Builders of small assembly machines need a pneumatic gripper with a swivel drive. It picks up a part, turns it end for end and sets it down. The part measures 47 mm between two rounded ends, 4 mm thick, by which it is held. Its middle lies 17 mm beside the swivel axis, so half a turn also carries it 34 mm across.

The unit works indoors, behind a guard, on filtered air. Moving air hoses are a common cause of stoppages, so none may move with the swing. The grip must remain if the air fails. A user's 5 mm sensor rides beside the part and looks ahead of it.

The unit bolts to a bracket with two M6 screws 48 mm apart. Accessories use the maker's 48 mm grid, with M6 holes and 9 mm centring sleeves. The machine supplies M5 air fittings, valves and throttles. It also brings two magnetic cylinder switches for a 5.2 mm T-slot, to report the ends of the swing, and two inductive switches for the grip.

The maker is a small precision machining firm. It has no budget for moulds or dies, and one fitter builds each unit with hand tools and simple gauges.

| Target or limit | Value |
|---|---|
| Yearly volume | 300 |
| Payload | 0.3 kg |
| Grip at each jaw, 6 bar | 60 N |
| Jaw travel | at least 4 mm each |
| Swing | 180°, adjustable at both ends |
| Time for half a turn | at most 0.5 s |
| Air pressure | 6 bar, at most 8 bar |
| Size at rest | at most 270 × 160 × 65 mm |
| Reach ahead of the mounting plate | at most 95 mm |
| Mass | at most 1.7 kg |
| Works cost, assembled | at most €900 |

**Design reasoning**

**What half a turn asks for**

The part is light for its drive. At 17 mm from the axis, 0.3 kg gives 0.3 × 9.81 × 0.017 = 0.05 N·m. Its inertia is 0.3 × (47²/12 + 17²) = 142 kg·mm². The harder demands are a grip that works through a turning joint, and stops that survive a fast first stroke.

**Keeping the air still**

The gripper's cylinder could ride on the swivel's output. Its hoses would then turn, or need a rotary air joint. Its 45 mm body would also push the fingertips from 81 to about 126 mm ahead of the plate, past the 95 mm limit.

I put the cylinder behind the swivel, where it stands still. A 6 mm drawbar runs from it through a hollow shaft to the jaws. The price is a long drawbar, and a pivot between the still piston rod and the turning drawbar.

**Two racks on one pinion**

A piston with rack teeth in its flank turns the pinion. The adjustable stops could sit in the same bore, but their threads would then have to hold air. Instead a second rack runs without pressure below the shaft and meets the stops there. It needs only a 12 mm bore, which leaves a 4 mm floor and room for the switch slot beside it.

The piston's 16 mm bore gives 0.6 × 201 = 121 N at 6 bar. On a pitch radius of 7.6 mm that is 0.92 N·m, or about 0.76 N·m if the seals take 20 N. This is well above the load, and leaves reserve for friction and heavier fingers.

The reserve has to be stopped as well. Over a 5 mm braking stroke the drive adds up to 121 × 0.005 = 0.6 J, far more than the moving part carries. A first stroke into a vented bore has no back pressure and brings 100 × 0.0239 = 2.4 J. I therefore buy M8 × 1 hydraulic shock absorbers rated at 3 J, whose steel faces are also the fixed stops. Each screws in 12 mm, and together they cover the whole 23.9 mm of travel.

**A shaft that goes in by hand**

The pinion is cut on the shaft, with module 0.8 and 19 teeth. Its tip diameter of 16.8 mm passes through the 17 mm front bearing. Twenty teeth would measure 17.6 mm and would not. The collar in front of that bearing can therefore be part of the shaft.

The bearings are a 6003 and a 6001. The front one is tight on the shaft and slides in the housing; the rear one is tight in the housing and slides on the shaft. No fitting force passes through the balls. Both outer rings stand against housing shoulders, so the grip's axial force goes into the housing in either direction.

Braking a throttled swing at 8 bar may reach 1.5 N·m, or 197 N at the teeth. The shaft is case-hardened 16MnCr5, and both racks are hardened 42CrMo4.

**From a 20 mm piston to two jaws**

The piston has a 6 mm rod through both ends, so 6 bar gives 0.6 × 286 = 172 N. A spring adds 38 N with the jaws shut and 62 N with them open. It pushes toward closing and keeps a light grip without air.

Two studs on a cam block run in 45° slots, so 5 mm of piston travel moves each jaw 5 mm. Without friction each jaw would get (172 + 38)/2 = 105 N. Greased, I estimate 61 to 74 N at the jaws.

The part sits 42.7 mm ahead of the guide rods, while the longer jaw bearing is 18 mm. Fifty newtons there load each end of that bearing with 50 × 42.7/18 = 119 N, and friction of 0.1 costs about 24 N. I expect 47 to 60 N at the part. A longer bearing would need a wider head.

The two jaws are one piece, used twice and turned over. They slide on two 4 mm rods in a steel head, which clamps on the shaft's 12 mm spigot.

**A pull that may turn**

At 8 bar the drawbar sees up to 229 + 62 = 291 N. Two thrust ball bearings, each with a static rating of 1.6 kN, sit on either side of a collar in a steel cup. An adjusting ring takes out their end play. The M3 screw that holds the cam block is the most stressed link between piston and cams, at 291/5.03 = 58 MPa from the pull alone, to which tightening adds.

**Two different fingers**

The part's offset makes one finger long and the other short. Both are milled from aluminium 7075 and hard anodised. For the grip without air, a 0.5 mm polyurethane strip is bonded into each notch. The notches are 5.6 mm wide, which leaves 4.6 mm between the lined sides for the 4 mm part. The linings stand 44.4 mm apart with the jaws shut, so a 47 mm part is held 1.3 mm a side before the jaws meet. The long finger also houses the sensor.

**What 300 a year allows**

A €20,000 die for the housing would add €67 to each unit in the first year, and the maker has no budget for one. The made parts are therefore cut from bar, apart from the coiled spring. The housing, caps, plates and cylinder are milled aluminium 6061, with round bores and flat faces. The housing and cylinder have hard-anodised, polished running bores. Rods, cup, ring, rod bush and nuts are turned. Jaws and cam block are milled and case-hardened; then the jaws' guide bores and the block's studs and faces are ground.

The cost aim also favours one end cap for both sides, one jaw for both places, and bought bearings, seals, absorbers and circlips.

**Air and signals**

Each end cap has an M5 port, and two more lie under the cylinder. All four stand still. The magnetic switches slide in a slot under the housing and read a magnet in the stop rack at any set swing. The inductive switches are to read a steel flag on the piston rod, but still lack a holder. Only the cable of the finger's sensor turns.

**Building and servicing**

Once the rear bearing is pressed in, both racks follow. The second piston seal is fitted while that end stands out of the housing, so no seal crosses the pinion's opening. A gauge with two pins for each rack holds them in time while the shaft slides in. Caps and stops follow, then the adapter and the finished cylinder with its drawbar. The head goes on next, and its drawbar screw is reached from the front with a 5.5 mm socket. The fingers, with their linings already bonded in, and the base plate come last.

To change the rack seals, the fitter removes fingers, head, cylinder, adapter, caps and circlip, then draws the shaft by hand.

**Check against the brief**

- Volume: to be tested in the first batch. No made piece needs a mould or die. One fitter must build that batch with hand tools.
- Part's path: met to the millimetre. The notches' middle lies (39.6 − 5.8)/2 = 16.9 mm beside the axis, so the part moves 33.8 mm across.
- Payload: to be tested. Even with a bare notch's friction of 0.1, two notches at 47 N hold 9 N against a weight of 3 N.
- Grip of 60 N: to be tested. The estimate of 61 N leaves almost no margin and depends on greased guides. At the part itself it falls to as little as 47 N. If the jaws measure under 60 N, the spring must be stronger.
- Grip without air: to be tested. The spring's share at each notch is about 47 × 38/210 = 8.5 N, so the full payload needs friction of about 0.17. At the 0.1 assumed for the payload, bare notches would hold only 2 × 8.5 × 0.1 = 1.7 N against 3 N. Both are therefore lined with polyurethane. I assume friction of 0.4 for it on a dry part, which gives 2 × 8.5 × 0.4 = 6.8 N. Before release, the lined notches must hold the real 0.3 kg part in a test with the air off. The lining will wear and need renewing.
- Jaw travel: met, 5 mm each against at least 4 mm.
- Swing: met, 180° and adjustable at both ends, by 12 mm or 90° each.
- Half a turn in 0.5 s: to be tested. At 450°/s it takes 0.4 s, plus starting and braking. Even braking over 5 mm adds about 0.08 s. If starting adds more than the 0.02 s left, the throttled speed must rise and the absorbers' load be reworked.
- Pressure: 8 bar is to be tested. An unthrottled first stroke would bring 130 × 0.0239 = 3.1 J, just over the absorber's rating, so the machine must fill the bores slowly. That takes a soft-start valve, which the buyer has yet to confirm.
- Size at rest: met, 241.5 × 143 × 57.4 mm within 270 × 160 × 65 mm.
- Reach: met, 81 mm of the 95 mm allowed.
- Mass: estimated at 1.4 to 1.5 kg, to be weighed.
- Cost: not costed. Machining, treatments, bought parts and assembly must be priced against €900 before release. Shared caps and jaws, bought standard parts and the lack of tooling serve it.
- Hoses and mounting: met. No air hose moves, and the M5 ports are there. The plate has two M6 threads 48 mm apart, and the housing has the 48 mm grid with 9 mm sleeve recesses.
- Sensor: not yet met. The long finger has a 5 mm seat for it, with a 2 mm hole to look ahead through. It still needs a clamp screw there, and the buyer must name a sensor whose beam fits the hole.
- Switches: not met for the grip. The T-slot takes the magnetic pair, which is to be tested. The inductive pair still needs a holder, which the model doesn't have; the cylinder's end wall has two M3 threads for it. The buyer must first name the switches' diameter and sensing distance. Then their places along the flag's 5 mm way have to be worked out, so that they tell open jaws from a held part, and a held part from empty jaws, which close only 1.3 mm further.

While swinging, the open long finger rises about 50 mm above the axis. The short one dips 0.4 mm below the plate, so the bracket must not reach under the fingers.

design.py (build123d, millimetres) builds the pieces and their assembly, and ends with product, the parts list, where each made piece names the folder of its shop programs. Its other words: bodies: what moves as one, the first standing still; joins: how the copies of a body hold; joints: a tree, each at 0 in the pose drawn; stops: copies that meet at the end of a range; loops: pins that close a linkage; couples: gears, screws, belts and cables; followers: pushed along until they touch; springs: their two ends; order: each copy with the way it comes from, and how far; show: about six seconds of the product at work; stands: false if it is held, hung or bolted down; mounted: what a wall, door or bench holds; along: threaded on before the wire is fixed; yearly: how many are made in a year; spec: the ratings, loads, sizes and flows of such a product; aside: pushed off its place meanwhile; drives: what moves each axis; tools: tool points with their payload; tolerances: datums, sizes and fits that matter, by piece. Part 1 of 2:

FILE: design.py
"""Pneumatic gripper-swivel unit: a parallel jaw head on a rack-and-pinion swivel module
worked through its hollow shaft by a fixed gripper cylinder.

x runs along the swivel axis toward the cylinder, from the housing's front face.
Milled pieces have that axis as their X; turned pieces lie along their own Z, with sections as (diameter, z).
"""

import math

from build123d import *


# ---- Throughout
PITCH = {2.5: 0.45, 3: 0.5, 4: 0.7, 5: 0.8, 6: 1, 8: 1, 16: 1}  # M8 and M16 are fine threads
CLEAR = {3: 3.4, 4: 4.5, 5: 5.5, 6: 6.6}  # clearance holes
DRILL_POINT = 140
EDGE = 0.5  # chamfer on outer edges
LEAD = 0.3  # lead-in of small seats
BAR, MOST_BAR, JAW_FORCE = 6, 8, 60  # working and highest pressure; rated grip in newtons, at the jaws

# ---- The maker's centring sleeves: outside, bore, length; each sits half its length deep in an H7 recess
LARGE_SLEEVE, LARGE_RECESS = (9, 6.5, 4), 2.1
SMALL_SLEEVE, SMALL_RECESS = (7, 4.3, 3), 1.6
SLEEVE_PLAY = 0.02

# ---- Ball bearings: bore, outside, width, rim of the inner ring
FRONT_BEARING = (17, 35, 10, 22.8)  # 6003
REAR_BEARING = (12, 28, 8, 17.1)  # 6001
# One ring of each is tight and the other slides, so that the shaft goes in and comes out by hand
FRONT_SEAT_D, FRONT_JOURNAL_D = FRONT_BEARING[1], FRONT_BEARING[0] + 0.01  # H7 and k5
REAR_SEAT_D, REAR_JOURNAL_D = REAR_BEARING[1] - 0.01, REAR_BEARING[0] - 0.01  # M7 and g5
FRONT_RELIEF_D, REAR_RELIEF_D, SEAT_RELIEF = 30, 24, 0.5  # the shoulders touch the outer rings only

# ---- Thrust ball bearing F6-14M: rated 1.8 kN, static 1.6 kN, against 291 N of pull at 8 bar
THRUST_BORE, THRUST_D, THRUST_H, THRUST_PLAY = 6, 14, 5, 0.2
THRUST_WASHER, THRUST_CAGE, THRUST_BALL, THRUST_BALLS = 1.6, 0.8, 2.4, 9

# ---- O-rings: bore, cord
RACK_SEAL, PISTON_SEAL, CAP_SEAL, CLOSURE_SEAL, ROD_SEAL = (12, 2), (16, 2), (18, 1.5), (17, 1.5), (6, 1.5)
GLAND = {2: (1.7, 2.6), 1.5: (1.25, 2)}  # cord: groove depth, width
HARD_COAT = 0.03  # hard anodising of housing and cylinder; their running bores have the drawn size with it

# ---- Gearing
MODULE, TEETH, PRESSURE_ANGLE, BACKLASH = 0.8, 19, 20, 0.1
PITCH_R = MODULE * TEETH / 2
TOOTH_PITCH = math.pi * MODULE
SWIVEL = 180
TRAVEL = PITCH_R * math.radians(SWIVEL)

# ---- Swivel housing
HOUSING_L, HOUSING_W, HOUSING_BOTTOM, HOUSING_TOP = 49, 78, -20.5, 25
RACK_X, PISTON_Z, STOP_Z = 21, 12, -10.5
RACK_BORE, STOP_BORE, CHAMBER_D = 16, 12, 18
BORE_LEAD, BORE_LEAD_ANGLE = 0.4, 30  # leads seals and guide rings in
REAR_SEAT = REAR_BEARING[2] + 0.2
GRID, GRID_X = 48, 7  # the maker's 48 mm grid, M6
GRID_THREAD, FRONT_THREAD = 14, 9
GRID_Y = (-GRID / 2, GRID / 2)
CAP_SCREWS = [(x, z) for x in (-13, 13) for z in (-10, 18)]  # about the racks' plane
CAP_THREAD = 8
TIE_Y, TIE_Z, TIE_THREAD, TIE_SINK = 22, 7, 13, 4.5  # four M4 through clamp plate and adapter
TIES = [(y, z) for y in (-TIE_Y, TIE_Y) for z in (-TIE_Z, TIE_Z)]
TIE_SLEEVES = [TIES[0], TIES[3]]

# ---- Standard T-slot under the housing, for the two cylinder switches that report the swivel's end positions
SWITCH_X, SWITCH_MOUTH, SWITCH_W, SWITCH_LIP, SWITCH_DEPTH = 31, 5.2, 6.5, 1.5, 6
CABLE_Y, CABLE_W = 33, 8  # from each end of the slot, a way leads out to the rear

# ---- End cap; the far one is like the near one, with its screws and stop
CAP_W, CAP_T, CAP_BOTTOM, CAP_TOP = 40, 11, -20, 24
CAP_SINK_D, CAP_SINK = 10, 5.3
PORT_THREAD = 6  # depth of the M5 air port
CAP_RECESS_D, CAP_RECESS = CAP_SEAL[0] + 2 * CAP_SEAL[1], 1.15

# ---- Base plate
PLATE_W, PLATE_T = 100, 10
PLATE_SINK_D, PLATE_SINK, PLATE_BOLT_X = 11, 3.5, 41
KEY_SLOT_L, KEY_SLOT_W = 60, 6  # a key sets the switches through it
AXIS_Z = PLATE_T - HOUSING_BOTTOM

# ---- Racks
RACK_FLAT = 40  # the toothed length
PISTON_D, PISTON_L, PISTON_GAPS = 15.8, 55.5, 15  # with a stop backed out, it lands in the cap before a tooth meets the end of the flat
GUIDE_RING_PLAY, GUIDE_RING_GROOVE, GUIDE_RING_W, GUIDE_RING_Z = 0.04, 1.55, 2.5, 21.9  # both racks ride on such rings, clear of their bores
GUIDE_GROOVE_W = GUIDE_RING_W + 0.1
RACK_SEAL_Z = 25.3
STOP_RACK_D, STOP_RACK_L, STOP_RACK_GAPS = 11.8, 49, 14
GAUGE_PITCH, GAUGE_HOLE_D, GAUGE_HOLE_DEPTH = 5, 2, 2.5  # in the far ends: a two-pin gauge holds each rack square and in time for the pinion
MAGNET_D, MAGNET_T, MAGNET_PLAY, MAGNET_FLOOR = 5, 2, 0.1, 3.2  # in the stop rack, facing the switches
MAGNET_ANGLE = math.atan2(STOP_Z - HOUSING_BOTTOM - SWITCH_DEPTH / 2, SWITCH_X - RACK_X)

# ---- Hydraulic shock absorber M8 x 1, whose face is the fixed stop, and its nut
# It takes 3 J a stroke. Swing and drive bring 0.6 J at 6 bar and 0.8 J at 8 bar; an unthrottled start into a vented bore brings 2.4 J.
ABSORBER_L, ABSORBER_END_D, ABSORBER_THREAD_END, ABSORBER_AF, FILLER_D, FILLER_DEPTH = 35, 6.8, 29.5, 6, 3.5, 1.5
ABSORBER_TIP, ABSORBER_STROKE, PLUNGER_D, PLUNGER_GUIDE, PLUNGER_HEAD_D, PLUNGER_HEAD_T, PLUNGER_PLAY = 2, 5, 2.5, 8, 4, 2, 0.04
STOP_NUT_AF, STOP_NUT_T = 10, 3
STOP_Y = (STOP_RACK_L + TRAVEL) / 2

# ---- Pinion shaft; its z is the unit's x
HEAD_X, SPIGOT_D, SPIGOT_L = -11, 12, 9  # output spigot 12 h8 x 9
SPIGOT_PLAY = 0.02
NOSE_D, COLLAR_D, COLLAR_T = 14.5, 19, 2.5
LOCK_HOLE_D, LOCK_HOLE_Z, LOCK_HOLE_DEPTH = 4, -6, 1.9  # takes the pin that holds the shaft while the head is fitted
JOURNAL_END, NECK_D, TEETH_FROM, TEETH_TO = 9.5, 13, 17.5, 29
TEETH_LEAD = 2.5  # the teeth taper where they enter the racks
REAR_JOURNAL, SHAFT_END, SHAFT_BORE = 40, 52, 6.5
BUSH_D, BUSH_L = 8, 10  # a bush in each end guides the drawbar
SHIM = (12.1, 18, 0.5)  # DIN 988, its bore D12; its thickness is picked to take up the end play
SHAFT_CLIP_GROOVE, CLIP_T, CLIP_SLOT = 11.5, 1, 1.1  # DIN 471 12 x 1
SHAFT_FRONT = HEAD_X - SPIGOT_L
REAR_BEARING_X = HOUSING_L - REAR_SEAT
SHIM_X = REAR_BEARING_X + REAR_BEARING[2]
SHAFT_CLIP_X = SHIM_X + SHIM[2]
TIMING = 90 / TEETH  # a quarter of a pitch: the teeth's angle with the racks at the end of their travel

# ---- Adapter and clamp plate
ADAPTER_L, CLAMP_L, ADAPTER_W, ADAPTER_H = 20, 18, 58, 39
WINDOW_W, WINDOW_L = 26, 4.5  # room for the shaft's end and its circlip
CLAMP_BORE, CLAMP_SLIT = 24, 1.5
CLAMP_SCREW_Z = -15
CLAMP_THREAD, CLAMP_SINK, M4_SINK_D = 14, 9, 7.5
CLAMP_X = HOUSING_L + ADAPTER_L
CYLINDER_X = CLAMP_X + CLAMP_L

# ---- Gripper cylinder; x from its shoulder
CYLINDER_L, CYLINDER_W, CYLINDER_H = 45, 25, 37
HOOD_STEP, BRIDGE_END, BRIDGE_UNDER, END_WALL_T, END_WALL_BOTTOM = 1, 73.5, 9, 5.5, -3.5
FLANK_X, FLANK_HOLES, FLANK_HOLE_D, FLANK_PINS, FLANK_PIN_D = 20, 30, 5, 18, 4
FLANK_SINK, FLANK_PIN_DEPTH = 5, 3.5
HEEL = 2  # chamfer under the body's rear face
END_STOP_Z = 3.5  # M8 x 1 for an optional stroke stop
HOLDER_Y = 8  # two M3 for the holder of the two proximity switches that read the flag
NECK_L, BORE_D, BORE_END, STROKE = 21, 20, 39, 5
PORTS_X, PORT_DEPTH, PORT_WAY, PORT_RELIEF_W = (10, 37.5), 5, 2, 2.4
BORE_CLIP_GROOVE, CLOSURE_X = 22, 2.5  # DIN 472 21 x 1
MOUTH_D, MOUTH_END, RAMP_ANGLE = 21, 3.6, 20  # circlip groove lies in this wider bore and front port in a relief as wide, which the seals pass untouched
RAMP = (MOUTH_D - BORE_D) / 2 / math.tan(math.radians(RAMP_ANGLE))

# ---- Inside the cylinder
ROD_D, ROD_PLAY = 6, 0.03
OVERTRAVEL = 0.5  # left to the piston at each end, so that the jaws end the stroke
CLOSURE_D, CLOSURE_L, BOSS_D, CLOSURE_BOSS = 19.95, 6, 13.5, 5
CLOSURE_RIM_D, CLOSURE_RIM_T, CLOSURE_SEAL_Z = 20.9, 1, 3.7
GRIP_PISTON_D, GRIP_PISTON_L, GRIP_PISTON_THREAD = 19.8, 8, 12
ROD_COLLAR_D, ROD_COLLAR_T, ROD_NOSE, ROD_RELIEF = 10, 2, 6, 1.5
REAR_BUSH_D, REAR_BUSH_L, REAR_FLANGE_D, REAR_FLANGE_T, PRESS = 12, 6, 15, 3, 0.04
SPRING_WIRE, SPRING_D, SPRING_COILS, SPRING_FREE = 1.6, 17.5, 3.5, 25  # 38 N with the jaws shut, 62 N with them open
GRIP_PISTON_X = BORE_END - REAR_FLANGE_T - OVERTRAVEL - ROD_COLLAR_T - GRIP_PISTON_L
SPRING_X = CLOSURE_X + CLOSURE_L
SPRING_FITTED = GRIP_PISTON_X - SPRING_X
GRIP_PISTON_BOSS = SPRING_FITTED - CLOSURE_BOSS - STROKE - OVERTRAVEL

# ---- Sensor flag, of steel for the inductive switches; x from the cylinder's shoulder
FLAG_X, FLAG_T, FLAG_W, FLAG_BOTTOM, FLAG_TOP = 56.5, 7, 20, -15.5, 8.6
FLAG_SCREW_Z = 5.5
FLAG_SLIT, FLAG_SEAT_Y, FLAG_SEAT_Z = 1, 6, 2.3
FLAG_SLIT_END = -10  # the slit runs on past the rod, so that the screw can close the clamp

# ---- Pivot bearing and drawbar
CUP_X, CUP_D, CUP_L = 59, 19, 27.5
RING_M, CUP_THREAD, CUP_RELIEF, CUP_RELIEF_D, CUP_SEAT_D = 16, 4.5, 2.5, 16.2, 14.4
HOOK_HOLE_D, HOOK_HOLE_Z = 2, CUP_THREAD + CUP_RELIEF / 2  # for a hook wrench, ahead of the cylinder's neck
RING_L, RING_BORE, RING_NOSE, RING_HOLES, RING_HOLE_D, RING_HOLE_DEPTH = 7, 7, 1, 11, 2, 2.5
PIVOT_X = CUP_X + 6.5  # the ring's face; behind it lie the bearing that pulls, the drawbar's collar, and the bearing that pushes
PIVOT_COLLAR_AF, PIVOT_COLLAR_T, PIVOT_SPIGOT = 11, 4, 3
PIVOT_COLLAR_X = PIVOT_X + THRUST_H
PIVOT_END = PIVOT_COLLAR_X + PIVOT_COLLAR_T + THRUST_H
FORK_W, FORK_DEPTH, TANG_L = 5, 3.5, 4  # the drawbar's flats sit in the cam block's fork, and hold it while its screw is tightened
DRAWBAR_TAP = 6.5
ROD_SHOULDER_X = CUP_X + CUP_L

# ---- Head body; x from its rear face
HEAD_L, HEAD_W, HEAD_H, HEAD_WEB, HEAD_WALL = 26.5, 40, 24, 14.5, 3
HEAD_SCREW, HEAD_SINK = (-4.5, 14.5), 4
HEAD_SLIT_X, HEAD_SLIT, HEAD_SLIT_END = -9.8, 1.2, -17
CROSS_SAW_D, SPLIT_SAW_D = 40, 32  # the slits end in the saws' arcs
WAY_W, WAY_H, WAY_R = 22, 6.4, 2.5  # the slot in the web that keeps the cam block from rolling
WAY_ROOM_W, WAY_ROOM_H, WAY_DEPTH = 23, 7, 9  # behind the cross slit it is wider, so that the clamp can't pinch the block
GUIDE_X, GUIDE_PITCH, GUIDE_D = -23, 17.5, 4
GUIDE_PLAY, GUIDE_PRESS = 0.04, 0.02  # the rods run free in the jaws and are pressed into the walls
GUIDE_SEAT_D = GUIDE_D - GUIDE_PLAY - GUIDE_PRESS
COUNTERSUNK_D = 5.6
GUIDE_SINK_D, GUIDE_TAP = 3.3, 6  # wall and rod's end form one cone, in which the screw's head seats
GUIDE_L = HEAD_W - COUNTERSUNK_D + GUIDE_SINK_D
GUIDE_Z = (-GUIDE_PITCH / 2, GUIDE_PITCH / 2)

# ---- Jaw; x from its front face
JAW_X, JAW_L, JAW_HALF, JAW_POST = -46, 20.2, 12, 6
SEAT_W, SEAT_DEPTH = 12, 1.5  # finger seat 12 G8
SEAT_CUT_W, SEAT_BAND = SEAT_W + 0.02, 0.01  # the middle of G8, and how far each flank may stray
FINGER_SCREW_X, FINGER_THREAD = 3.8, 7.5
TUNNEL_H, SOCKET_H, SOCKET_L, SOCKET_R = 6.6, 9, 7.5, 2  # room for the cam block, and for a 5.5 socket ahead of it
STUD_X, STUD_Y, STUD_D, STUD_H = 16, -2.5, 4.9, 2.2
SLOT_W, SLOT_DEPTH, SLOT_ANGLE, SLOT_RUN = 5, 2.2, 45, (-0.5, 16)
JAW_GUIDE_X = HEAD_X + GUIDE_X - JAW_X
JAW_STROKE = STROKE * math.tan(math.radians(SLOT_ANGLE))

# ---- Cam block; x from the jaws' front face
CAM_FRONT, CAM_REAR, CAM_W, CAM_H = 7, 25.5, 11.6, WAY_H - 0.05
WING_X, WING_Y, WING_R, WING_END, WING_GAP = 20.7, 8.5, 2, 29, 12.6
CAM_SHIM = (3, 6, 0.5)
DRAWBAR_X = JAW_X + CAM_REAR - FORK_DEPTH

# ---- Fingers; x from the jaws' front face; outlines as (x, y, corner radius)
FLANGE_L, FLANGE_Y = 7.5, 19.5
TONGUE_L, TONGUE_H, TONGUE_PLAY, TONGUE_BAND = 4, 1.3, 0.04, 0.02
TIP_X, TIP_H, TAPER_X, TAPER_ANGLE = -35, 16, -13, 30
NOTCH_FRONT, NOTCH_REAR, NOTCH_R, SHORT_NOTCH_Y, LONG_NOTCH_Y = -33.5, -27.9, 2.1, 5.8, -39.6
NOTCH_X = (NOTCH_FRONT + NOTCH_REAR) / 2
LINING_T, LINING_H = 0.5, 2.5  # a polyurethane strip in each notch, for the grip without air; it leaves 4.6 for the 4 mm part
SENSOR_Y, SENSOR_D = -41.2, 5
SENSOR_END, SIGHT_Y, SIGHT_D = -26, -42, 2
TIP_GROOVE_Y, TIP_GROOVE_D, TIP_GROOVE_L = -43, 5, 6
SHORT_FINGER = [
    (FLANGE_L, JAW_HALF, 0), (FLANGE_L, FLANGE_Y, 0), (0, FLANGE_Y, 0), (0, 23.5, 0), (-3.5, 23.5, 1), (-17.5, 10, 6),
    (-28, 9.5, 5), (TIP_X, 7, 0.5), (TIP_X, 3, 0.5), (NOTCH_FRONT, 3, 0), (NOTCH_FRONT, SHORT_NOTCH_Y, NOTCH_R),
    (NOTCH_REAR, SHORT_NOTCH_Y, NOTCH_R), (NOTCH_REAR, -2, 0.5), (-21, -2, 2), (0, 8, 0), (0, JAW_HALF, 0)]
LONG_FINGER = [
    (FLANGE_L, -JAW_HALF, 0), (0, -JAW_HALF, 0), (0, -7, 0), (-4, -7, 0.5), (-13, -26.5, 6), (-20, -35.5, 6),
    (NOTCH_REAR, -35.5, 0.5), (NOTCH_REAR, LONG_NOTCH_Y, NOTCH_R), (NOTCH_FRONT, LONG_NOTCH_Y, NOTCH_R), (NOTCH_FRONT, -37, 0),
    (TIP_X, -37, 0.5), (TIP_X, -41, 0.5), (-27.5, -44.5, 1), (-16, -44.5, 5), (0, -28.5, 0), (0, -FLANGE_Y, 0), (FLANGE_L, -FLANGE_Y, 0)]
TAPER_L = (HEAD_H - TIP_H) / 2 / math.tan(math.radians(TAPER_ANGLE))

DOWN = (Align.CENTER, Align.CENTER, Align.MAX)
UP = (Align.CENTER, Align.CENTER, Align.MIN)
X, Y, Z = Vector(1, 0, 0), Vector(0, 1, 0), Vector(0, 0, 1)


# ================================================================ Features

def on(normal, points):
    """Places on a face that looks along normal."""
    return Locations(*[Plane(origin=point, z_dir=normal) for point in points])


def tap_drill(size):
    return round(size - PITCH[size], 2)


def core_depth(size, thread):
    return thread + 2 * PITCH[size]


def point_length(d):
    return d / 2 / math.tan(math.radians(DRILL_POINT / 2))


def bored(d, depth, lead=0):
    Cylinder(d / 2, depth, align=DOWN, mode=Mode.SUBTRACT)
    if lead:
        countersunk(d, lead)


def countersunk(d, lead, angle=45):
    Cone(d / 2, d / 2 + lead, lead / math.tan(math.radians(angle)), align=DOWN, mode=Mode.SUBTRACT)


def drilled(d, depth):
    bored(d, depth)
    with Locations((0, 0, -depth)):
        Cone(0, d / 2, point_length(d), align=DOWN, mode=Mode.SUBTRACT)


def tapped(size, thread):
    bored(size, thread)
    drilled(tap_drill(size), core_depth(size, thread))


def grid_hole(thread):
    bored(LARGE_SLEEVE[0], LARGE_RECESS, LEAD)
    tapped(6, thread)


def cut_box(x, y, z):
    """Takes away what lies in these three spans."""
    with Locations((min(x), min(y), min(z))):
        Box(abs(x[1] - x[0]), abs(y[1] - y[0]), abs(z[1] - z[0]), align=Align.MIN, mode=Mode.SUBTRACT)


def block_outline(w, low, high, plane=Plane.XY):
    """A rectangle with chamfered corners, centred across."""
    with BuildSketch(plane) as outline:
        with Locations((0, (low + high) / 2)):
            Rectangle(w, high - low)
        chamfer(outline.vertices(), EDGE)
    return outline.sketch


def chamfer_ends(part, axis):
    ends = part.faces().sort_by(axis)
    chamfer(ends[0].outer_wire().edges() + ends[-1].outer_wire().edges(), EDGE)


def half_section(outside, bore=0):
    """The half section of a turned piece, from its outside as (diameter, z)."""
    with BuildSketch(Plane.XZ) as section:
        Polygon((bore / 2, outside[0][1]), *[(d / 2, z) for d, z in outside], (bore / 2, outside[-1][1]), align=None)
    return section.sketch


def barrel(d, start, end, lead=LEAD):
    """One diameter, chamfered at both ends."""
    return [(d - 2 * lead, start), (d, start + lead), (d, end - lead), (d - 2 * lead, end)]


def groove(inner, outer, start, width):
    with BuildSketch(Plane.XZ) as section:
        with Locations((inner / 2, start)):
            Rectangle((outer - inner) / 2, width, align=Align.MIN)
    revolve(section.sketch, Axis.Z, mode=Mode.SUBTRACT)


def seal_groove(bore, seal, at):
    """In a piston or plug that runs in this bore."""
    depth, width = GLAND[seal[1]]
    groove(bore - 2 * depth, bore + 1, at - width / 2, width)


def guide_grooves(bore):
    """For the two guide rings of a rack that runs in this bore."""
    for side in (-1, 1):
        groove(bore - 2 * GUIDE_RING_GROOVE, bore, side * GUIDE_RING_Z - GUIDE_GROOVE_W / 2, GUIDE_GROOVE_W)


def gauge_holes(length):
    return [(0, y, length / 2) for y in (-GAUGE_PITCH / 2, GAUGE_PITCH / 2)]


def rod_guide(start, end, seal_at):
    """The piston rod's bearing bore, with the groove of its seal."""
    depth, width = GLAND[ROD_SEAL[1]]
    with on(Z, [(0, 0, end)]):
        bored(ROD_D, end - start, LEAD)
    with on(-Z, [(0, 0, start)]):
        countersunk(ROD_D, LEAD)
    groove(ROD_D - 1, ROD_D + 2 * depth, seal_at - width / 2, width)


def rack_teeth(offset, gaps):
    """A flat and its teeth on the +X side of a round rack whose axis lies offset from the pinion's."""
    line, slope = offset - PITCH_R, math.tan(math.radians(PRESSURE_ANGLE))
    root, tip = line - 1.25 * MODULE, line + MODULE
    half = [TOOTH_PITCH / 4 + (x - line) * slope for x in (root, tip)]
    with BuildSketch(Plane.XZ) as waste:
        with Locations((tip, 0)):
            Rectangle(offset, RACK_FLAT, align=(Align.MIN, Align.CENTER))
        with GridLocations(0, TOOTH_PITCH, 1, gaps):
            Polygon((root, -half[0]), (tip, -half[1]), (tip, half[1]), (root, half[0]), align=None)
    extrude(waste.sketch, amount=offset, both=True, mode=Mode.SUBTRACT)


def tooth_gap():
    """The gap between two involute teeth of the pinion, about +X."""
    angle = math.radians(PRESSURE_ANGLE)
    base, root, rim = PITCH_R * math.cos(angle), PITCH_R - 1.25 * MODULE, PITCH_R + 1.2 * MODULE
    start = (TOOTH_PITCH / 2 + BACKLASH) / (2 * PITCH_R) - (math.tan(angle) - angle)

    def flank(r, side):
        roll = math.acos(min(base / r, 1))
        turn = start + math.tan(roll) - roll
        return r * math.cos(turn), side * r * math.sin(turn)

    with BuildSketch() as gap:
        with BuildLine():
            for side in (-1, 1):
                Line(flank(root, side), flank(base, side))
                Spline(*[flank(base + (rim - base) * k / 5, side) for k in range(6)])
            ThreePointArc(flank(root, -1), (root, 0), flank(root, 1))
            Line(flank(rim, -1), flank(rim, 1))
        make_face()
    return gap.sketch


# ================================================================ Swivel module

def cap_screw_holes(side):
    return [(RACK_X + x, side * HOUSING_W / 2, z) for x, z in CAP_SCREWS]


def make_housing():
    with BuildPart() as housing:
        extrude(block_outline(HOUSING_W, HOUSING_BOTTOM, HOUSING_TOP, Plane.YZ), HOUSING_L)
        chamfer_ends(housing, Axis.X)
        with on(-X, [(0, 0, 0)]):
            bored(FRONT_SEAT_D, FRONT_BEARING[2], EDGE)
            bored(FRONT_RELIEF_D, FRONT_BEARING[2] + SEAT_RELIEF)
            bored(CHAMBER_D, HOUSING_L)
        with on(X, [(HOUSING_L, 0, 0)]):
            bored(REAR_SEAT_D, REAR_SEAT, EDGE)
            bored(REAR_RELIEF_D, REAR_SEAT + SEAT_RELIEF)
        for side in (-1, 1):
            for d, z in ((RACK_BORE, PISTON_Z), (STOP_BORE, STOP_Z)):
                with on(side * Y, [(RACK_X, side * HOUSING_W / 2, z)]):
                    bored(d, HOUSING_W / 2)
                    countersunk(d, BORE_LEAD, BORE_LEAD_ANGLE)
            with on(side * Y, cap_screw_holes(side)):
                tapped(5, CAP_THREAD)
        for normal, z in ((Z, HOUSING_TOP), (-Z, HOUSING_BOTTOM)):
            with on(normal, [(GRID_X, y, z) for y in GRID_Y]):
                grid_hole(GRID_THREAD)
        with on(-X, [(0, y, 0) for y in GRID_Y]):
            grid_hole(FRONT_THREAD)
        with on(X, [(HOUSING_L, y, z) for y, z in TIES]):
            tapped(4, TIE_THREAD)
        with on(X, [(HOUSING_L, y, z) for y, z in TIE_SLEEVES]):
            bored(SMALL_SLEEVE[0], SMALL_RECESS, LEAD)
        for width, z in ((SWITCH_MOUTH, 0), (SWITCH_W, SWITCH_LIP)):
            cut_box((SWITCH_X - width / 2, SWITCH_X + width / 2), (-CABLE_Y, CABLE_Y), (HOUSING_BOTTOM + z, HOUSING_BOTTOM + SWITCH_DEPTH))
        with BuildSketch(Plane.XY.offset(HOUSING_BOTTOM)):
            with Locations((HOUSING_L, -CABLE_Y), (HOUSING_L, CABLE_Y)):
                SlotCenterToCenter(2 * (HOUSING_L - SWITCH_X), CABLE_W)
        extrude(amount=SWITCH_DEPTH, mode=Mode.SUBTRACT)
    return housing.part


def make_end_cap():
    """Its inner face lies on z = 0; its y is the unit's z."""
    with BuildPart() as cap:
        extrude(block_outline(CAP_W, CAP_BOTTOM, CAP_TOP), CAP_T)
        chamfer_ends(cap, Axis.Z)
        with on(Z, [(x, y, CAP_T) for x, y in CAP_SCREWS]):
            bored(CAP_SINK_D, CAP_SINK)
            bored(CLEAR[5], CAP_T)
        with on(Z, [(0, PISTON_Z, CAP_T)]):
            bored(5, PORT_THREAD, LEAD)
            bored(tap_drill(5), CAP_T)
        with on(Z, [(0, STOP_Z, CAP_T)]):
            bored(8, CAP_T)
        with on(-Z, [(0, PISTON_Z, 0)]):
            bored(CAP_RECESS_D, CAP_RECESS)
    return cap.part


RACK_PISTON = barrel(PISTON_D, -PISTON_L / 2, PISTON_L / 2)


def make_rack_piston():
    with BuildPart() as piston:
        revolve(half_section(RACK_PISTON), Axis.Z)
        for side in (-1, 1):
            seal_groove(RACK_BORE, RACK_SEAL, side * RACK_SEAL_Z)
        guide_grooves(RACK_BORE)
        rack_teeth(PISTON_Z, PISTON_GAPS)
        with on(Z, gauge_holes(PISTON_L)):
            drilled(GAUGE_HOLE_D, GAUGE_HOLE_DEPTH)
    return piston.part


STOP_RACK = barrel(STOP_RACK_D, -STOP_RACK_L / 2, STOP_RACK_L / 2)
MAGNET_WAY = Vector(-math.sin(MAGNET_ANGLE), math.cos(MAGNET_ANGLE))


def make_stop_rack():
    with BuildPart() as rack:
        revolve(half_section(STOP_RACK), Axis.Z)
        guide_grooves(STOP_BORE)
        rack_teeth(-STOP_Z, STOP_RACK_GAPS)
        with on(Z, gauge_holes(STOP_RACK_L)):
            drilled(GAUGE_HOLE_D, GAUGE_HOLE_DEPTH)
        with on(MAGNET_WAY, [MAGNET_WAY * STOP_BORE / 2]):
            bored(MAGNET_D + MAGNET_PLAY, STOP_BORE / 2 - MAGNET_FLOOR)
    return rack.part


PINION_SHAFT = [
    *barrel(SPIGOT_D - SPIGOT_PLAY, SHAFT_FRONT, HEAD_X, EDGE)[:2], (SPIGOT_D - SPIGOT_PLAY, HEAD_X),
    (NOSE_D - 2 * LEAD, HEAD_X), (NOSE_D, HEAD_X + LEAD), (NOSE_D, -COLLAR_T),
    (COLLAR_D - 2 * LEAD, -COLLAR_T), (COLLAR_D, LEAD - COLLAR_T), (COLLAR_D, 0),
    (FRONT_JOURNAL_D, 0), *barrel(FRONT_JOURNAL_D, 0, JOURNAL_END, EDGE)[2:],
    (NECK_D, JOURNAL_END), (NECK_D, TEETH_FROM),
    (2 * (PITCH_R + MODULE), TEETH_FROM), (2 * (PITCH_R + MODULE), TEETH_TO - TEETH_LEAD),
    (NECK_D, TEETH_TO), (NECK_D, REAR_JOURNAL - EDGE),
    (REAR_JOURNAL_D, REAR_JOURNAL), *barrel(REAR_JOURNAL_D, REAR_JOURNAL, SHAFT_END, EDGE)[2:]]
SHAFT_GROOVES = [  # floor diameter, start, width: the two grinding reliefs, and the circlip's groove
    (SPIGOT_D - 0.6, HEAD_X - CLIP_SLOT, CLIP_SLOT),
    (FRONT_BEARING[0] - 0.6, 0, CLIP_SLOT),
    (SHAFT_CLIP_GROOVE, SHAFT_CLIP_X + CLIP_T - CLIP_SLOT, CLIP_SLOT)]


def make_pinion_shaft():
    with BuildPart() as shaft:
        revolve(half_section(PINION_SHAFT, SHAFT_BORE), Axis.Z)
        for floor, start, width in SHAFT_GROOVES:
            groove(floor, COLLAR_D, start, width)
        gap = tooth_gap()
        with BuildSketch(Plane.XY.offset(TEETH_FROM)):
            with PolarLocations(0, TEETH, 180 / TEETH):
                add(gap)
        extrude(amount=TEETH_TO - TEETH_FROM, mode=Mode.SUBTRACT)
        for normal, z in ((-Z, SHAFT_FRONT), (Z, SHAFT_END)):
            with on(normal, [(0, 0, z)]):
                bored(BUSH_D, BUSH_L, LEAD)  # H7, ground after hardening
        with on(X, [(NOSE_D / 2, 0, LOCK_HOLE_Z)]):
            drilled(LOCK_HOLE_D, LOCK_HOLE_DEPTH)
    return shaft.part


def make_stop_nut():
    return make_nut(8, STOP_NUT_AF, STOP_NUT_T)


def plate_outline():
    return block_outline(HOUSING_L, -PLATE_W / 2, PLATE_W / 2, Plane((HOUSING_L / 2, 0, 0)))


def make_base_plate():
    with BuildPart() as plate:
        extrude(plate_outline(), PLATE_T)
        chamfer_ends(plate, Axis.Z)
        with on(Z, [(GRID_X, y, PLATE_T) for y in GRID_Y]):
            bored(LARGE_SLEEVE[0], LARGE_RECESS, LEAD)
            bored(CLEAR[6], PLATE_T)
        with on(-Z, [(GRID_X, y, 0) for y in GRID_Y]):
            bored(PLATE_SINK_D, PLATE_SINK)
        with on(-Z, [(PLATE_BOLT_X, y, 0) for y in GRID_Y]):
            bored(6, PLATE_T)  # M6 on the 48 mm grid, for the machine's screws
        with BuildSketch():
            with Locations((SWITCH_X, 0)):
                SlotOverall(KEY_SLOT_L, KEY_SLOT_W, rotation=90)
        extrude(amount=PLATE_T, mode=Mode.SUBTRACT)
    return plate.part


def sleeve_section(size):
    return barrel(size[0] - SLEEVE_PLAY, -size[2] / 2, size[2] / 2)


def make_sleeve(size):
    with BuildPart() as sleeve:
        revolve(half_section(sleeve_section(size), size[1]), Axis.Z)
    return sleeve.part


def make_large_sleeve():
    return make_sleeve(LARGE_SLEEVE)


def make_small_sleeve():
    return make_sleeve(SMALL_SLEEVE)


# ================================================================ Adapter and clamp plate

def make_adapter():
    with BuildPart() as adapter:
        extrude(block_outline(ADAPTER_W, -ADAPTER_H / 2, ADAPTER_H / 2, Plane.YZ), ADAPTER_L)
        chamfer_ends(adapter, Axis.X)
        cut_box((0, WINDOW_L), (-WINDOW_W / 2, WINDOW_W / 2), (-ADAPTER_H, ADAPTER_H))
        with on(X, [(ADAPTER_L, 0, 0)]):
            bored(CLAMP_BORE, ADAPTER_L, EDGE)  # H7, centres the cylinder's neck
        with on(-X, [(0, y, z) for y, z in TIES]):
            bored(CLEAR[4], ADAPTER_L)
        with on(-X, [(0, y, z) for y, z in TIE_SLEEVES]):
            bored(SMALL_SLEEVE[0], SMALL_RECESS, LEAD)
    return adapter.part


def make_clamp_plate():
    with BuildPart() as plate:
        extrude(block_outline(ADAPTER_W, -ADAPTER_H / 2, ADAPTER_H / 2, Plane.YZ), CLAMP_L)
        chamfer_ends(plate, Axis.X)
        with on(X, [(CLAMP_L, 0, 0)]):
            bored(CLAMP_BORE, CLAMP_L, EDGE)  # H7
        with on(X, [(CLAMP_L, y, z) for y, z in TIES]):
            bored(M4_SINK_D, TIE_SINK)
            bored(CLEAR[4], CLAMP_L)
        with on(Y, [(CLAMP_L / 2, ADAPTER_W / 2, CLAMP_SCREW_Z)]):
            bored(M4_SINK_D, CLAMP_SINK)
            drilled(CLEAR[4], ADAPTER_W - CLAMP_THREAD)
            bored(4, ADAPTER_W)
        cut_box((0, CLAMP_L), (-CLAMP_SLIT / 2, CLAMP_SLIT / 2), (-ADAPTER_H, 0))
    return plate.part


# ================================================================ Gripper cylinder

NECK = barrel(CLAMP_BORE - SPIGOT_PLAY, -NECK_L, 0, EDGE)[:2] + [(CLAMP_BORE - SPIGOT_PLAY, 0)]
CYLINDER_BORE = [(MOUTH_D + 2 * LEAD, -NECK_L), (MOUTH_D, LEAD - NECK_L), (MOUTH_D, MOUTH_END), (BORE_D, MOUTH_END + RAMP), (BORE_D, BORE_END)]
RELIEF_X = (PORTS_X[0] - PORT_RELIEF_W / 2, PORTS_X[0] + PORT_RELIEF_W / 2)
PORT_RELIEF = [(BORE_D, RELIEF_X[0] - RAMP), *[(MOUTH_D, x) for x in RELIEF_X], (BORE_D, RELIEF_X[1] + RAMP)]
HOLDER_HOLES = [(BRIDGE_END, y, 0) for y in (-HOLDER_Y, HOLDER_Y)]
BRIDGE_W, BRIDGE_TOP = CYLINDER_W - 2 * HOOD_STEP, CYLINDER_H / 2 - HOOD_STEP


def flank_holes(pitch, side):
    return [(FLANK_X, side * CYLINDER_W / 2, z) for z in (-pitch / 2, pitch / 2)]


def make_cylinder_body():
    with BuildPart() as body:
        extrude(block_outline(CYLINDER_W, -CYLINDER_H / 2, CYLINDER_H / 2, Plane.YZ), CYLINDER_L)
        with BuildSketch(Plane.YZ.offset(CYLINDER_L)):  # the bridge, stepped in for a hood
            with Locations((0, END_WALL_BOTTOM)):
                Rectangle(BRIDGE_W, BRIDGE_TOP - END_WALL_BOTTOM, align=(Align.CENTER, Align.MIN))
        extrude(amount=BRIDGE_END - CYLINDER_L)
        cut_box((CYLINDER_L, BRIDGE_END - END_WALL_T), (-CYLINDER_W, CYLINDER_W), (-CYLINDER_H, BRIDGE_UNDER))
        with BuildSketch(Plane.XZ):
            with Locations((CYLINDER_L, -CYLINDER_H / 2)):
                RegularPolygon(HEEL, 4)
        extrude(amount=CYLINDER_W, both=True, mode=Mode.SUBTRACT)
        for section, mode in ((NECK, Mode.ADD), (CYLINDER_BORE, Mode.SUBTRACT), (PORT_RELIEF, Mode.SUBTRACT)):  # the bore is H8
            with BuildSketch(Plane.XY):
                Polygon((section[0][1], 0), *[(x, d / 2) for d, x in section], (section[-1][1], 0), align=None)
            revolve(axis=Axis.X, mode=mode)
        with on(-X, [(-NECK_L, 0, 0)]):
            bored(REAR_BUSH_D, NECK_L + CYLINDER_L)  # H7
        with on(X, [(CLOSURE_X - CLIP_T + CLIP_SLOT, 0, 0)]):
            bored(BORE_CLIP_GROOVE, CLIP_SLOT)
        with on(-Z, [(x, 0, -CYLINDER_H / 2) for x in PORTS_X]):
            tapped(5, PORT_DEPTH)
            bored(PORT_WAY, CYLINDER_H / 2 - BORE_D / 2 + 1)
        for side in (-1, 1):
            with on(side * Y, flank_holes(FLANK_HOLES, side)):
                bored(FLANK_HOLE_D, FLANK_SINK)
                bored(4, CYLINDER_W / 2)  # M4
            with on(side * Y, flank_holes(FLANK_PINS, side)):
                drilled(FLANK_PIN_D, FLANK_PIN_DEPTH)
        with on(X, [(BRIDGE_END, 0, END_STOP_Z)]):
            bored(8, END_WALL_T)
        with on(X, HOLDER_HOLES):
            bored(3, END_WALL_T)
    return body.part


CLOSURE = [
    *barrel(CLOSURE_RIM_D, 0, CLOSURE_RIM_T)[:2], (CLOSURE_RIM_D, CLOSURE_RIM_T), (CLOSURE_D, CLOSURE_RIM_T), *barrel(CLOSURE_D, 0, CLOSURE_L)[2:],
    (BOSS_D, CLOSURE_L), *barrel(BOSS_D, 0, CLOSURE_L + CLOSURE_BOSS, EDGE)[2:]]


def make_closure():
    with BuildPart() as closure:
        revolve(half_section(CLOSURE), Axis.Z)
        seal_groove(BORE_D, CLOSURE_SEAL, CLOSURE_SEAL_Z)
        rod_guide(0, CLOSURE_L + CLOSURE_BOSS, CLOSURE_SEAL_Z)
    return closure.part


REAR_BUSH = [
    *barrel(REAR_FLANGE_D, -REAR_FLANGE_T, 0)[:2], (REAR_FLANGE_D, 0),
    (REAR_BUSH_D + PRESS, 0), *barrel(REAR_BUSH_D + PRESS, 0, REAR_BUSH_L, EDGE)[2:]]
REAR_SEAL_Z = REAR_BUSH_L / 2


def make_rear_bush():
    with BuildPart() as bush:
        revolve(half_section(REAR_BUSH), Axis.Z)
        rod_guide(-REAR_FLANGE_T, REAR_BUSH_L, REAR_SEAL_Z)
    return bush.part


GRIP_PISTON = [*barrel(BOSS_D, -GRIP_PISTON_BOSS, 0, EDGE)[:2], (BOSS_D, 0), *barrel(GRIP_PISTON_D, 0, GRIP_PISTON_L)]


def make_gripper_piston():
    with BuildPart() as piston:
        revolve(half_section(GRIP_PISTON, 8), Axis.Z)
        seal_groove(BORE_D, PISTON_SEAL, GRIP_PISTON_L / 2)
    return piston.part


ROD_RUN_D = ROD_D - ROD_PLAY
ROD_FRONT = ROD_SHOULDER_X - CYLINDER_X
ROD_COLLAR_X = GRIP_PISTON_X + GRIP_PISTON_L
ROD_THREAD_X = ROD_COLLAR_X - GRIP_PISTON_THREAD
PISTON_ROD = [  # its z is the cylinder's x
    *barrel(4, ROD_FRONT - ROD_NOSE, ROD_FRONT, EDGE)[:2], (4, ROD_FRONT),
    *barrel(ROD_RUN_D, ROD_FRONT, ROD_THREAD_X)[:2], (ROD_RUN_D, ROD_THREAD_X),
    (8, ROD_THREAD_X + (8 - ROD_RUN_D) / 2), (8, ROD_COLLAR_X),
    (ROD_COLLAR_D, ROD_COLLAR_X), (ROD_COLLAR_D, ROD_COLLAR_X + ROD_COLLAR_T),
    (ROD_RUN_D, ROD_COLLAR_X + ROD_COLLAR_T), *barrel(ROD_RUN_D, 0, FLAG_X + FLAG_T, EDGE)[2:]]
ROD_RELIEFS = [(3, ROD_FRONT - ROD_RELIEF, ROD_RELIEF), (6.6, ROD_COLLAR_X - ROD_RELIEF, ROD_RELIEF)]


def make_piston_rod():
    with BuildPart() as rod:
        revolve(half_section(PISTON_ROD), Axis.Z)
        for floor, start, width in ROD_RELIEFS:
            groove(floor, ROD_COLLAR_D, start, width)
    return rod.part


def make_grip_spring():
    return make_ring(SPRING_D - 2 * SPRING_WIRE, SPRING_D, SPRING_FITTED)


def make_sensor_flag():
    with BuildPart() as flag:
        extrude(block_outline(FLAG_W, FLAG_BOTTOM, FLAG_TOP, Plane.YZ), FLAG_T)
        chamfer_ends(flag, Axis.X)
        with on(-X, [(0, 0, 0)]):
            bored(ROD_D, FLAG_T, LEAD)  # H7
        cut_box((0, FLAG_T), (FLAG_SEAT_Y, FLAG_W), (FLAG_SEAT_Z, FLAG_TOP))
        with on(Y, [(FLAG_T / 2, FLAG_SEAT_Y, FLAG_SCREW_Z)]):
            bored(CLEAR[3], FLAG_SEAT_Y)
            bored(3, FLAG_W)
        cut_box((0, FLAG_T), (-FLAG_SLIT / 2, FLAG_SLIT / 2), (FLAG_SLIT_END, FLAG_TOP))
    return flag.part


# ================================================================ Pivot bearing and drawbar

PIVOT_CUP = barrel(CUP_D, 0, CUP_L, EDGE)
CUP_SEAT_END = PIVOT_END - CUP_X


def make_pivot_cup():
    with BuildPart() as cup:
        revolve(half_section(PIVOT_CUP, 4), Axis.Z)
        with on(-Z, [(0, 0, 0)]):
            bored(RING_M, CUP_THREAD)
            bored(CUP_SEAT_D, CUP_SEAT_END)
        groove(CUP_SEAT_D - 1, CUP_RELIEF_D, CUP_THREAD, CUP_RELIEF)
        with on(-Z, [(0, 0, CUP_THREAD + CUP_RELIEF)]):
            countersunk(CUP_SEAT_D, LEAD)
        with on(Y, [(0, CUP_D / 2, HOOK_HOLE_Z)]):
            bored(HOOK_HOLE_D, CUP_D)
    return cup.part


PIVOT_RING = [*barrel(RING_M, -RING_L, -RING_NOSE, 0.6), (THRUST_D, -RING_NOSE), (THRUST_D, 0)]
RING_PINS = [(x, 0, -RING_L) for x in (-RING_HOLES / 2, RING_HOLES / 2)]


def make_pivot_ring():
    """Its nose, at z = 0, carries the grip's pull; a pin wrench turns it in until the bearings have no end play."""
    with BuildPart() as ring:
        revolve(half_section(PIVOT_RING, RING_BORE), Axis.Z)
        with on(-Z, RING_PINS):
            drilled(RING_HOLE_D, RING_HOLE_DEPTH)
    return ring.part


PIVOT_COLLAR_L = PIVOT_COLLAR_T + PIVOT_SPIGOT
COLLAR_SPIGOT = [(ROD_RUN_D, PIVOT_COLLAR_T), *barrel(ROD_RUN_D, 0, PIVOT_COLLAR_L)[2:]]


def make_pivot_collar():
    """It screws against the drawbar's shoulder, between the two thrust bearings; its spigot centres the rear one."""
    with BuildPart() as collar:
        with BuildSketch():
            RegularPolygon(PIVOT_COLLAR_AF / 2, 6, major_radius=False)
        extrude(amount=PIVOT_COLLAR_T)
        revolve(half_section(COLLAR_SPIGOT), Axis.Z)
        with on(-Z, [(0, 0, 0)]):
            bored(4, PIVOT_COLLAR_L)
    return collar.part


TANG_AF = FORK_W - 0.06
DRAWBAR_SHOULDER = PIVOT_COLLAR_X - DRAWBAR_X
DRAWBAR_L = DRAWBAR_SHOULDER + PIVOT_COLLAR_L
DRAWBAR = [*barrel(ROD_RUN_D, 0, DRAWBAR_SHOULDER)[:2], (ROD_RUN_D, DRAWBAR_SHOULDER), (4, DRAWBAR_SHOULDER), *barrel(4, 0, DRAWBAR_L, EDGE)[2:]]
DRAWBAR_RELIEF = (3, DRAWBAR_SHOULDER, ROD_RELIEF)


def make_drawbar():
    with BuildPart() as bar:
        revolve(half_section(DRAWBAR), Axis.Z)
        groove(DRAWBAR_RELIEF[0], ROD_D, *DRAWBAR_RELIEF[1:])
        with on(-Z, [(0, 0, 0)]):
            tapped(3, DRAWBAR_TAP)
        for side in (-1, 1):
            cut_box((side * TANG_AF / 2, side * ROD_D), (-ROD_D, ROD_D), (0, TANG_L))
    return bar.part


# ================================================================ Jaw head

CROSS_SAW_Z = CROSS_SAW_D / 2 - HEAD_SLIT / 2
CROSS_SAW_Y = HEAD_SLIT_END + math.sqrt((CROSS_SAW_D / 2) ** 2 - (CROSS_SAW_Z - HEAD_H / 2) ** 2)
SPLIT_SAW_X = SPLIT_SAW_D / 2 + HEAD_SLIT_X - HEAD_SLIT / 2
SPLIT_SAW_Y = SPIGOT_D / 2 - 1
GAP_HALF = HEAD_W / 2 - HEAD_WALL
WAY_END, WAY_FLOOR = HEAD_SLIT_X - HEAD_SLIT / 2, WAY_DEPTH - HEAD_WEB


def guide_ends(side):
    return [(GUIDE_X, side * HEAD_W / 2, z) for z in GUIDE_Z]


def make_head_body():
    with BuildPart() as head:
        extrude(block_outline(HEAD_W, -HEAD_H / 2, HEAD_H / 2, Plane.YZ), -HEAD_L)
        chamfer_ends(head, Axis.X)
        cut_box((-HEAD_L, -HEAD_WEB), (-GAP_HALF, GAP_HALF), (-HEAD_H, HEAD_H))
        with on(X, [(0, 0, 0)]):
            bored(SPIGOT_D, HEAD_WEB, LEAD)  # H7
        with BuildSketch(Plane.YZ.offset(-HEAD_WEB)):
            RectangleRounded(WAY_W, WAY_H, WAY_R)
        extrude(amount=WAY_DEPTH, mode=Mode.SUBTRACT)
        with BuildSketch(Plane.YZ.offset(WAY_END)):
            SlotOverall(WAY_ROOM_W, WAY_ROOM_H)
        extrude(amount=WAY_FLOOR - WAY_END, mode=Mode.SUBTRACT)
        for side in (-1, 1):
            with on(side * Y, guide_ends(side)):
                bored(GUIDE_SEAT_D, HEAD_WALL, (COUNTERSUNK_D - GUIDE_SEAT_D) / 2)  # H7
        with on(Z, [(*HEAD_SCREW, HEAD_H / 2)]):
            bored(M4_SINK_D, HEAD_SINK)
            bored(CLEAR[4], HEAD_H / 2)
            bored(4, HEAD_H)
        with BuildSketch(Plane.YZ.offset(HEAD_SLIT_X)):  # frees the clamp's tongue from the web
            with Locations((CROSS_SAW_Y + HEAD_W / 2, CROSS_SAW_Z)):
                SlotCenterToCenter(HEAD_W, CROSS_SAW_D)
        extrude(amount=HEAD_SLIT / 2, both=True, mode=Mode.SUBTRACT)
        with BuildSketch(Plane.XY):  # the gap that the clamp screw closes
            with Locations((SPLIT_SAW_X, SPLIT_SAW_Y + HEAD_W / 2)):
                SlotCenterToCenter(HEAD_W, SPLIT_SAW_D, rotation=90)
        extrude(amount=HEAD_SLIT / 2, both=True, mode=Mode.SUBTRACT)
    return head.part


GUIDE_ROD = barrel(GUIDE_D - GUIDE_PLAY, -GUIDE_L / 2, GUIDE_L / 2, 0.2)


def make_guide_rod():
    with BuildPart() as rod:
        revolve(half_section(GUIDE_ROD), Axis.Z)
        for side in (-1, 1):
            with on(side * Z, [(0, 0, side * GUIDE_L / 2)]):
                tapped(2.5, GUIDE_TAP)
                countersunk(2.5, (GUIDE_SINK_D - 2.5) / 2)
    return rod.part


SLOT_WAY = Vector(-math.cos(math.radians(SLOT_ANGLE)), math.sin(math.radians(SLOT_ANGLE)))
SLOT_ENDS = [Vector(STUD_X, STUD_Y) + SLOT_WAY * run for run in SLOT_RUN]
JAW_TIP = JAW_HALF - JAW_POST


def cam_slot():
    with BuildSketch(Plane.XY.offset(TUNNEL_H / 2)) as slot:
        SlotCenterPoint((SLOT_ENDS[0] + SLOT_ENDS[1]) / 2, SLOT_ENDS[1], SLOT_W)
    return slot.sketch


def make_jaw():
    """The near jaw; the far one is the same piece, turned over. Its leg has the long bearing and the cam slot."""
    with BuildPart() as jaw:
        with BuildSketch(Plane.YZ):
            Polygon((-JAW_HALF, -HEAD_H / 2), (JAW_POST - JAW_HALF, -HEAD_H / 2), (JAW_POST - JAW_HALF, TUNNEL_H / 2),
                    (JAW_TIP, TUNNEL_H / 2), (JAW_TIP, HEAD_H / 2), (-JAW_HALF, HEAD_H / 2), align=None)
        extrude(amount=JAW_L)
        with BuildSketch():
            with Locations((SOCKET_L, JAW_POST - JAW_HALF)):
                RectangleRounded(2 * SOCKET_L, 2 * JAW_HALF, SOCKET_R, align=(Align.MAX, Align.MIN))
        extrude(amount=SOCKET_H / 2, mode=Mode.SUBTRACT)
        cut_box((0, JAW_L), (-JAW_HALF, SEAT_DEPTH - JAW_HALF), (-SEAT_CUT_W / 2, SEAT_CUT_W / 2))
        extrude(cam_slot(), SLOT_DEPTH, mode=Mode.SUBTRACT)
        with on(-Y, [(JAW_GUIDE_X, -JAW_HALF, z) for z in GUIDE_Z]):
            bored(GUIDE_D, 2 * JAW_HALF, LEAD)  # H7, ground after hardening
        with on(-Y, [(FINGER_SCREW_X, -JAW_HALF, z) for z in GUIDE_Z]):
            tapped(3, FINGER_THREAD)
    return jaw.part


STUDS = [(STUD_X, side * STUD_Y, side * CAM_H / 2) for side in (1, -1)]


def cam_outline():
    flare = (WING_Y - CAM_W / 2) / math.tan(math.radians(SLOT_ANGLE))
    half = [(CAM_FRONT, CAM_W / 2), (WING_X, CAM_W / 2), (WING_X + flare, WING_Y), (WING_END, WING_Y)]
    with BuildSketch() as outline:
        Polygon(*[(x, -y) for x, y in half], *half[::-1], align=None)
        fillet(outline.vertices().group_by(Axis.X)[1], WING_R)
        chamfer(outline.vertices().group_by(Axis.X)[0], EDGE)
    return outline.sketch

def make_cam_block():
    with BuildPart() as block:
        extrude(cam_outline(), CAM_H / 2, both=True)
        chamfer(block.edges().filter_by(Axis.Y).group_by(Axis.X)[-1], LEAD)
        for normal, stud in zip((Z, -Z), STUDS):
            with on(normal, [stud]):
                Cylinder(STUD_D / 2, STUD_H, align=UP)
        cut_box((CAM_REAR, WING_END), (-WING_GAP / 2, WING_GAP / 2), (-CAM_H, CAM_H))
        cut_box((CAM_REAR - FORK_DEPTH, CAM_REAR), (-FORK_W / 2, FORK_W / 2), (-CAM_H, CAM_H))
        chamfer(block.edges().filter_by(Axis.Z).sort_by_distance((CAM_REAR, 0, 0))[:2], LEAD)
        with on(X, [(CAM_REAR, 0, 0)]):
            bored(CLEAR[3], CAM_REAR)
    return block.part


def finger_outline(corners):
    with BuildSketch() as outline:
        Polygon(*[(x, y) for x, y, _ in corners], align=None)
        for x, y, radius in corners:
            if radius:
                fillet(outline.vertices().sort_by_distance((x, y, 0))[0], radius)
    return outline.sketch


def finger_screws(side):
    return [(FINGER_SCREW_X, side * FLANGE_Y, z) for z in GUIDE_Z]


def make_finger(corners, side, sensor=False):
    with BuildPart() as finger:
        extrude(finger_outline(corners), HEAD_H / 2, both=True)
        with BuildSketch(Plane.XZ):  # the tip is lower than the root
            Polygon((TIP_X, TIP_H / 2), (TAPER_X - TAPER_L, TIP_H / 2), (TAPER_X, HEAD_H / 2), (TIP_X, HEAD_H / 2), align=None)
            mirror(about=Plane.XZ)
        extrude(amount=PLATE_W, both=True, mode=Mode.SUBTRACT)
        with Locations((FLANGE_L - TONGUE_L / 2, side * (JAW_HALF - TONGUE_H / 2), 0)):
            Box(TONGUE_L, TONGUE_H, SEAT_W - TONGUE_PLAY)
        with on(side * Y, finger_screws(side)):
            bored(CLEAR[3], FLANGE_Y - JAW_HALF)
        if sensor:
            with on(X, [(0, SENSOR_Y, 0)]):  # takes a sensor, which looks along the groove in the tip
                drilled(SENSOR_D, -SENSOR_END)
            with on(-X, [(TIP_X, TIP_GROOVE_Y, 0)]):
                bored(TIP_GROOVE_D, TIP_GROOVE_L)
            with on(-X, [(TIP_X, SIGHT_Y, 0)]):
                bored(SIGHT_D, SENSOR_END - TIP_X)
    return finger.part


def make_long_finger():
    return make_finger(LONG_FINGER, -1, sensor=True)


def make_short_finger():
    return make_finger(SHORT_FINGER, 1)


# ================================================================ Standard parts

def hex_socket(af, top, depth):
    with BuildSketch(Plane.XY.offset(top)) as key:
        RegularPolygon(af / 2, 6, major_radius=False)
    extrude(key.sketch, -depth, mode=Mode.SUBTRACT)


def shank(d, length):
    return [(0.76 * d, -length), (d, 0.12 * d - length)]


def make_cap_screw(d, length):
    head, key = {3: (5.5, 2.5), 4: (7, 3), 5: (8.5, 4), 6: (10, 5)}[d]
    with BuildPart() as screw:
        revolve(half_section([*shank(d, length), (d, 0), (head, 0), *barrel(head, 0, d, d / 10)[2:]]), Axis.Z)
        hex_socket(key, d, 0.55 * d)
    return screw.part


def make_button_screw(d, length, head, height, key):
    with BuildPart() as screw:
        with BuildSketch(Plane.XZ):
            with BuildLine():
                rim = Polyline((0.53 * key, height), (0, height), (0, -length), *[(e / 2, z) for e, z in shank(d, length)],
                               (d / 2, 0), (head / 2, 0), (head / 2, 0.15 * height))
                RadiusArc(rim @ 1, rim @ 0, -0.55 * head)
            make_face()
        revolve(axis=Axis.Z)
        hex_socket(key, height, 0.6 * height)
    return screw.part


def make_countersunk_screw(d, length):
    with BuildPart() as screw:
        revolve(half_section([*shank(d, length), (d, (d - COUNTERSUNK_D) / 2), (COUNTERSUNK_D, 0)]), Axis.Z)
        hex_socket(1.5, 0, 1.1)
    return screw.part


def nut_section(af, height):
    corners = af / math.cos(math.radians(30))
    slope = (corners - af) / 2 * math.tan(math.radians(30))
    return [(af, 0), (corners, slope), (corners, height - slope), (af, height)]


def make_nut(d, af, height):
    with BuildPart() as nut:
        with BuildSketch():
            RegularPolygon(af / 2, 6, major_radius=False)
        extrude(amount=height)
        revolve(half_section(nut_section(af + 0.01, height), d), Axis.Z, mode=Mode.INTERSECT)
    return nut.part


def make_hexagon_screw(d, length, af, height):
    with BuildPart() as screw:
        add(make_nut(0, af, height))
        revolve(half_section([*shank(d, length), (d, 0)]), Axis.Z)
    return screw.part


def make_ring(bore, outside, height):
    with BuildPart() as ring:
        revolve(half_section([(outside, 0), (outside, height)], bore), Axis.Z)
    return ring.part


ABSORBER_RUN = (8 - ABSORBER_END_D) / 2
ABSORBER = [
    *barrel(ABSORBER_END_D, 0, ABSORBER_TIP)[:2], (ABSORBER_END_D, ABSORBER_TIP), (8, ABSORBER_TIP + ABSORBER_RUN),
    (8, ABSORBER_THREAD_END - ABSORBER_RUN), (ABSORBER_END_D, ABSORBER_THREAD_END), *barrel(ABSORBER_END_D, 0, ABSORBER_L)[2:]]


def make_shock_absorber():
    """Its stop face lies on z = 0; the other end has flats for a spanner, and the filler's recess."""
    with BuildPart() as body:
        revolve(half_section(ABSORBER), Axis.Z)
        with BuildSketch(Plane.XY.offset(ABSORBER_THREAD_END)):
            Circle(ABSORBER_END_D)
            RegularPolygon(ABSORBER_AF / 2, 6, major_radius=False, mode=Mode.SUBTRACT)
        extrude(amount=ABSORBER_L, mode=Mode.SUBTRACT)
        with on(Z, [(0, 0, ABSORBER_L)]):
            bored(FILLER_D, FILLER_DEPTH, EDGE)
        with on(-Z, [(0, 0, 0)]):
            bored(PLUNGER_D + PLUNGER_PLAY, PLUNGER_GUIDE)
        with on(-Z, [(0, 0, PLUNGER_GUIDE)]):
            bored(PLUNGER_HEAD_D + PLUNGER_PLAY, ABSORBER_STROKE + PLUNGER_HEAD_T + OVERTRAVEL)
    return body.part


def make_absorber_plunger():
    length = ABSORBER_STROKE + PLUNGER_GUIDE
    with BuildPart() as plunger:
        revolve(half_section([*barrel(PLUNGER_D, 0, length)[:2], (PLUNGER_D, length),
                              (PLUNGER_HEAD_D, length), (PLUNGER_HEAD_D, length + PLUNGER_HEAD_T)]), Axis.Z)
    return plunger.part


def make_magnet():
    with BuildPart() as magnet:
        revolve(half_section(barrel(MAGNET_D, 0, MAGNET_T, 0.15)), Axis.Z)
    return magnet.part


THRUST_TRACK = (THRUST_BORE + THRUST_D) / 4


def make_thrust_housing_washer():
    """With the cage and its balls; its back lies on z = 0."""
    with BuildPart() as washer:
        revolve(half_section([(THRUST_D, 0), (THRUST_D, THRUST_WASHER)], THRUST_BORE + THRUST_PLAY), Axis.Z)
        with Locations((0, 0, THRUST_H / 2)):
            Cylinder(THRUST_D / 2 - THRUST_PLAY, THRUST_CAGE)
            Cylinder(THRUST_BORE / 2 + THRUST_PLAY, THRUST_CAGE, mode=Mode.SUBTRACT)
            with PolarLocations(THRUST_TRACK, THRUST_BALLS):
                Sphere(THRUST_BALL / 2)
    return washer.part


def make_thrust_shaft_washer():
    with BuildPart() as washer:
        revolve(half_section([(THRUST_D - THRUST_PLAY, z) for z in (THRUST_H - THRUST_WASHER, THRUST_H)], THRUST_BORE), Axis.Z)
        with Locations((0, 0, THRUST_H / 2)):
            Torus(THRUST_TRACK, THRUST_BALL / 2 + 0.01, mode=Mode.SUBTRACT)
    return washer.part


def make_inner_ring(bearing):
    bore, _, width, rim = bearing
    return make_ring(bore, rim, width)
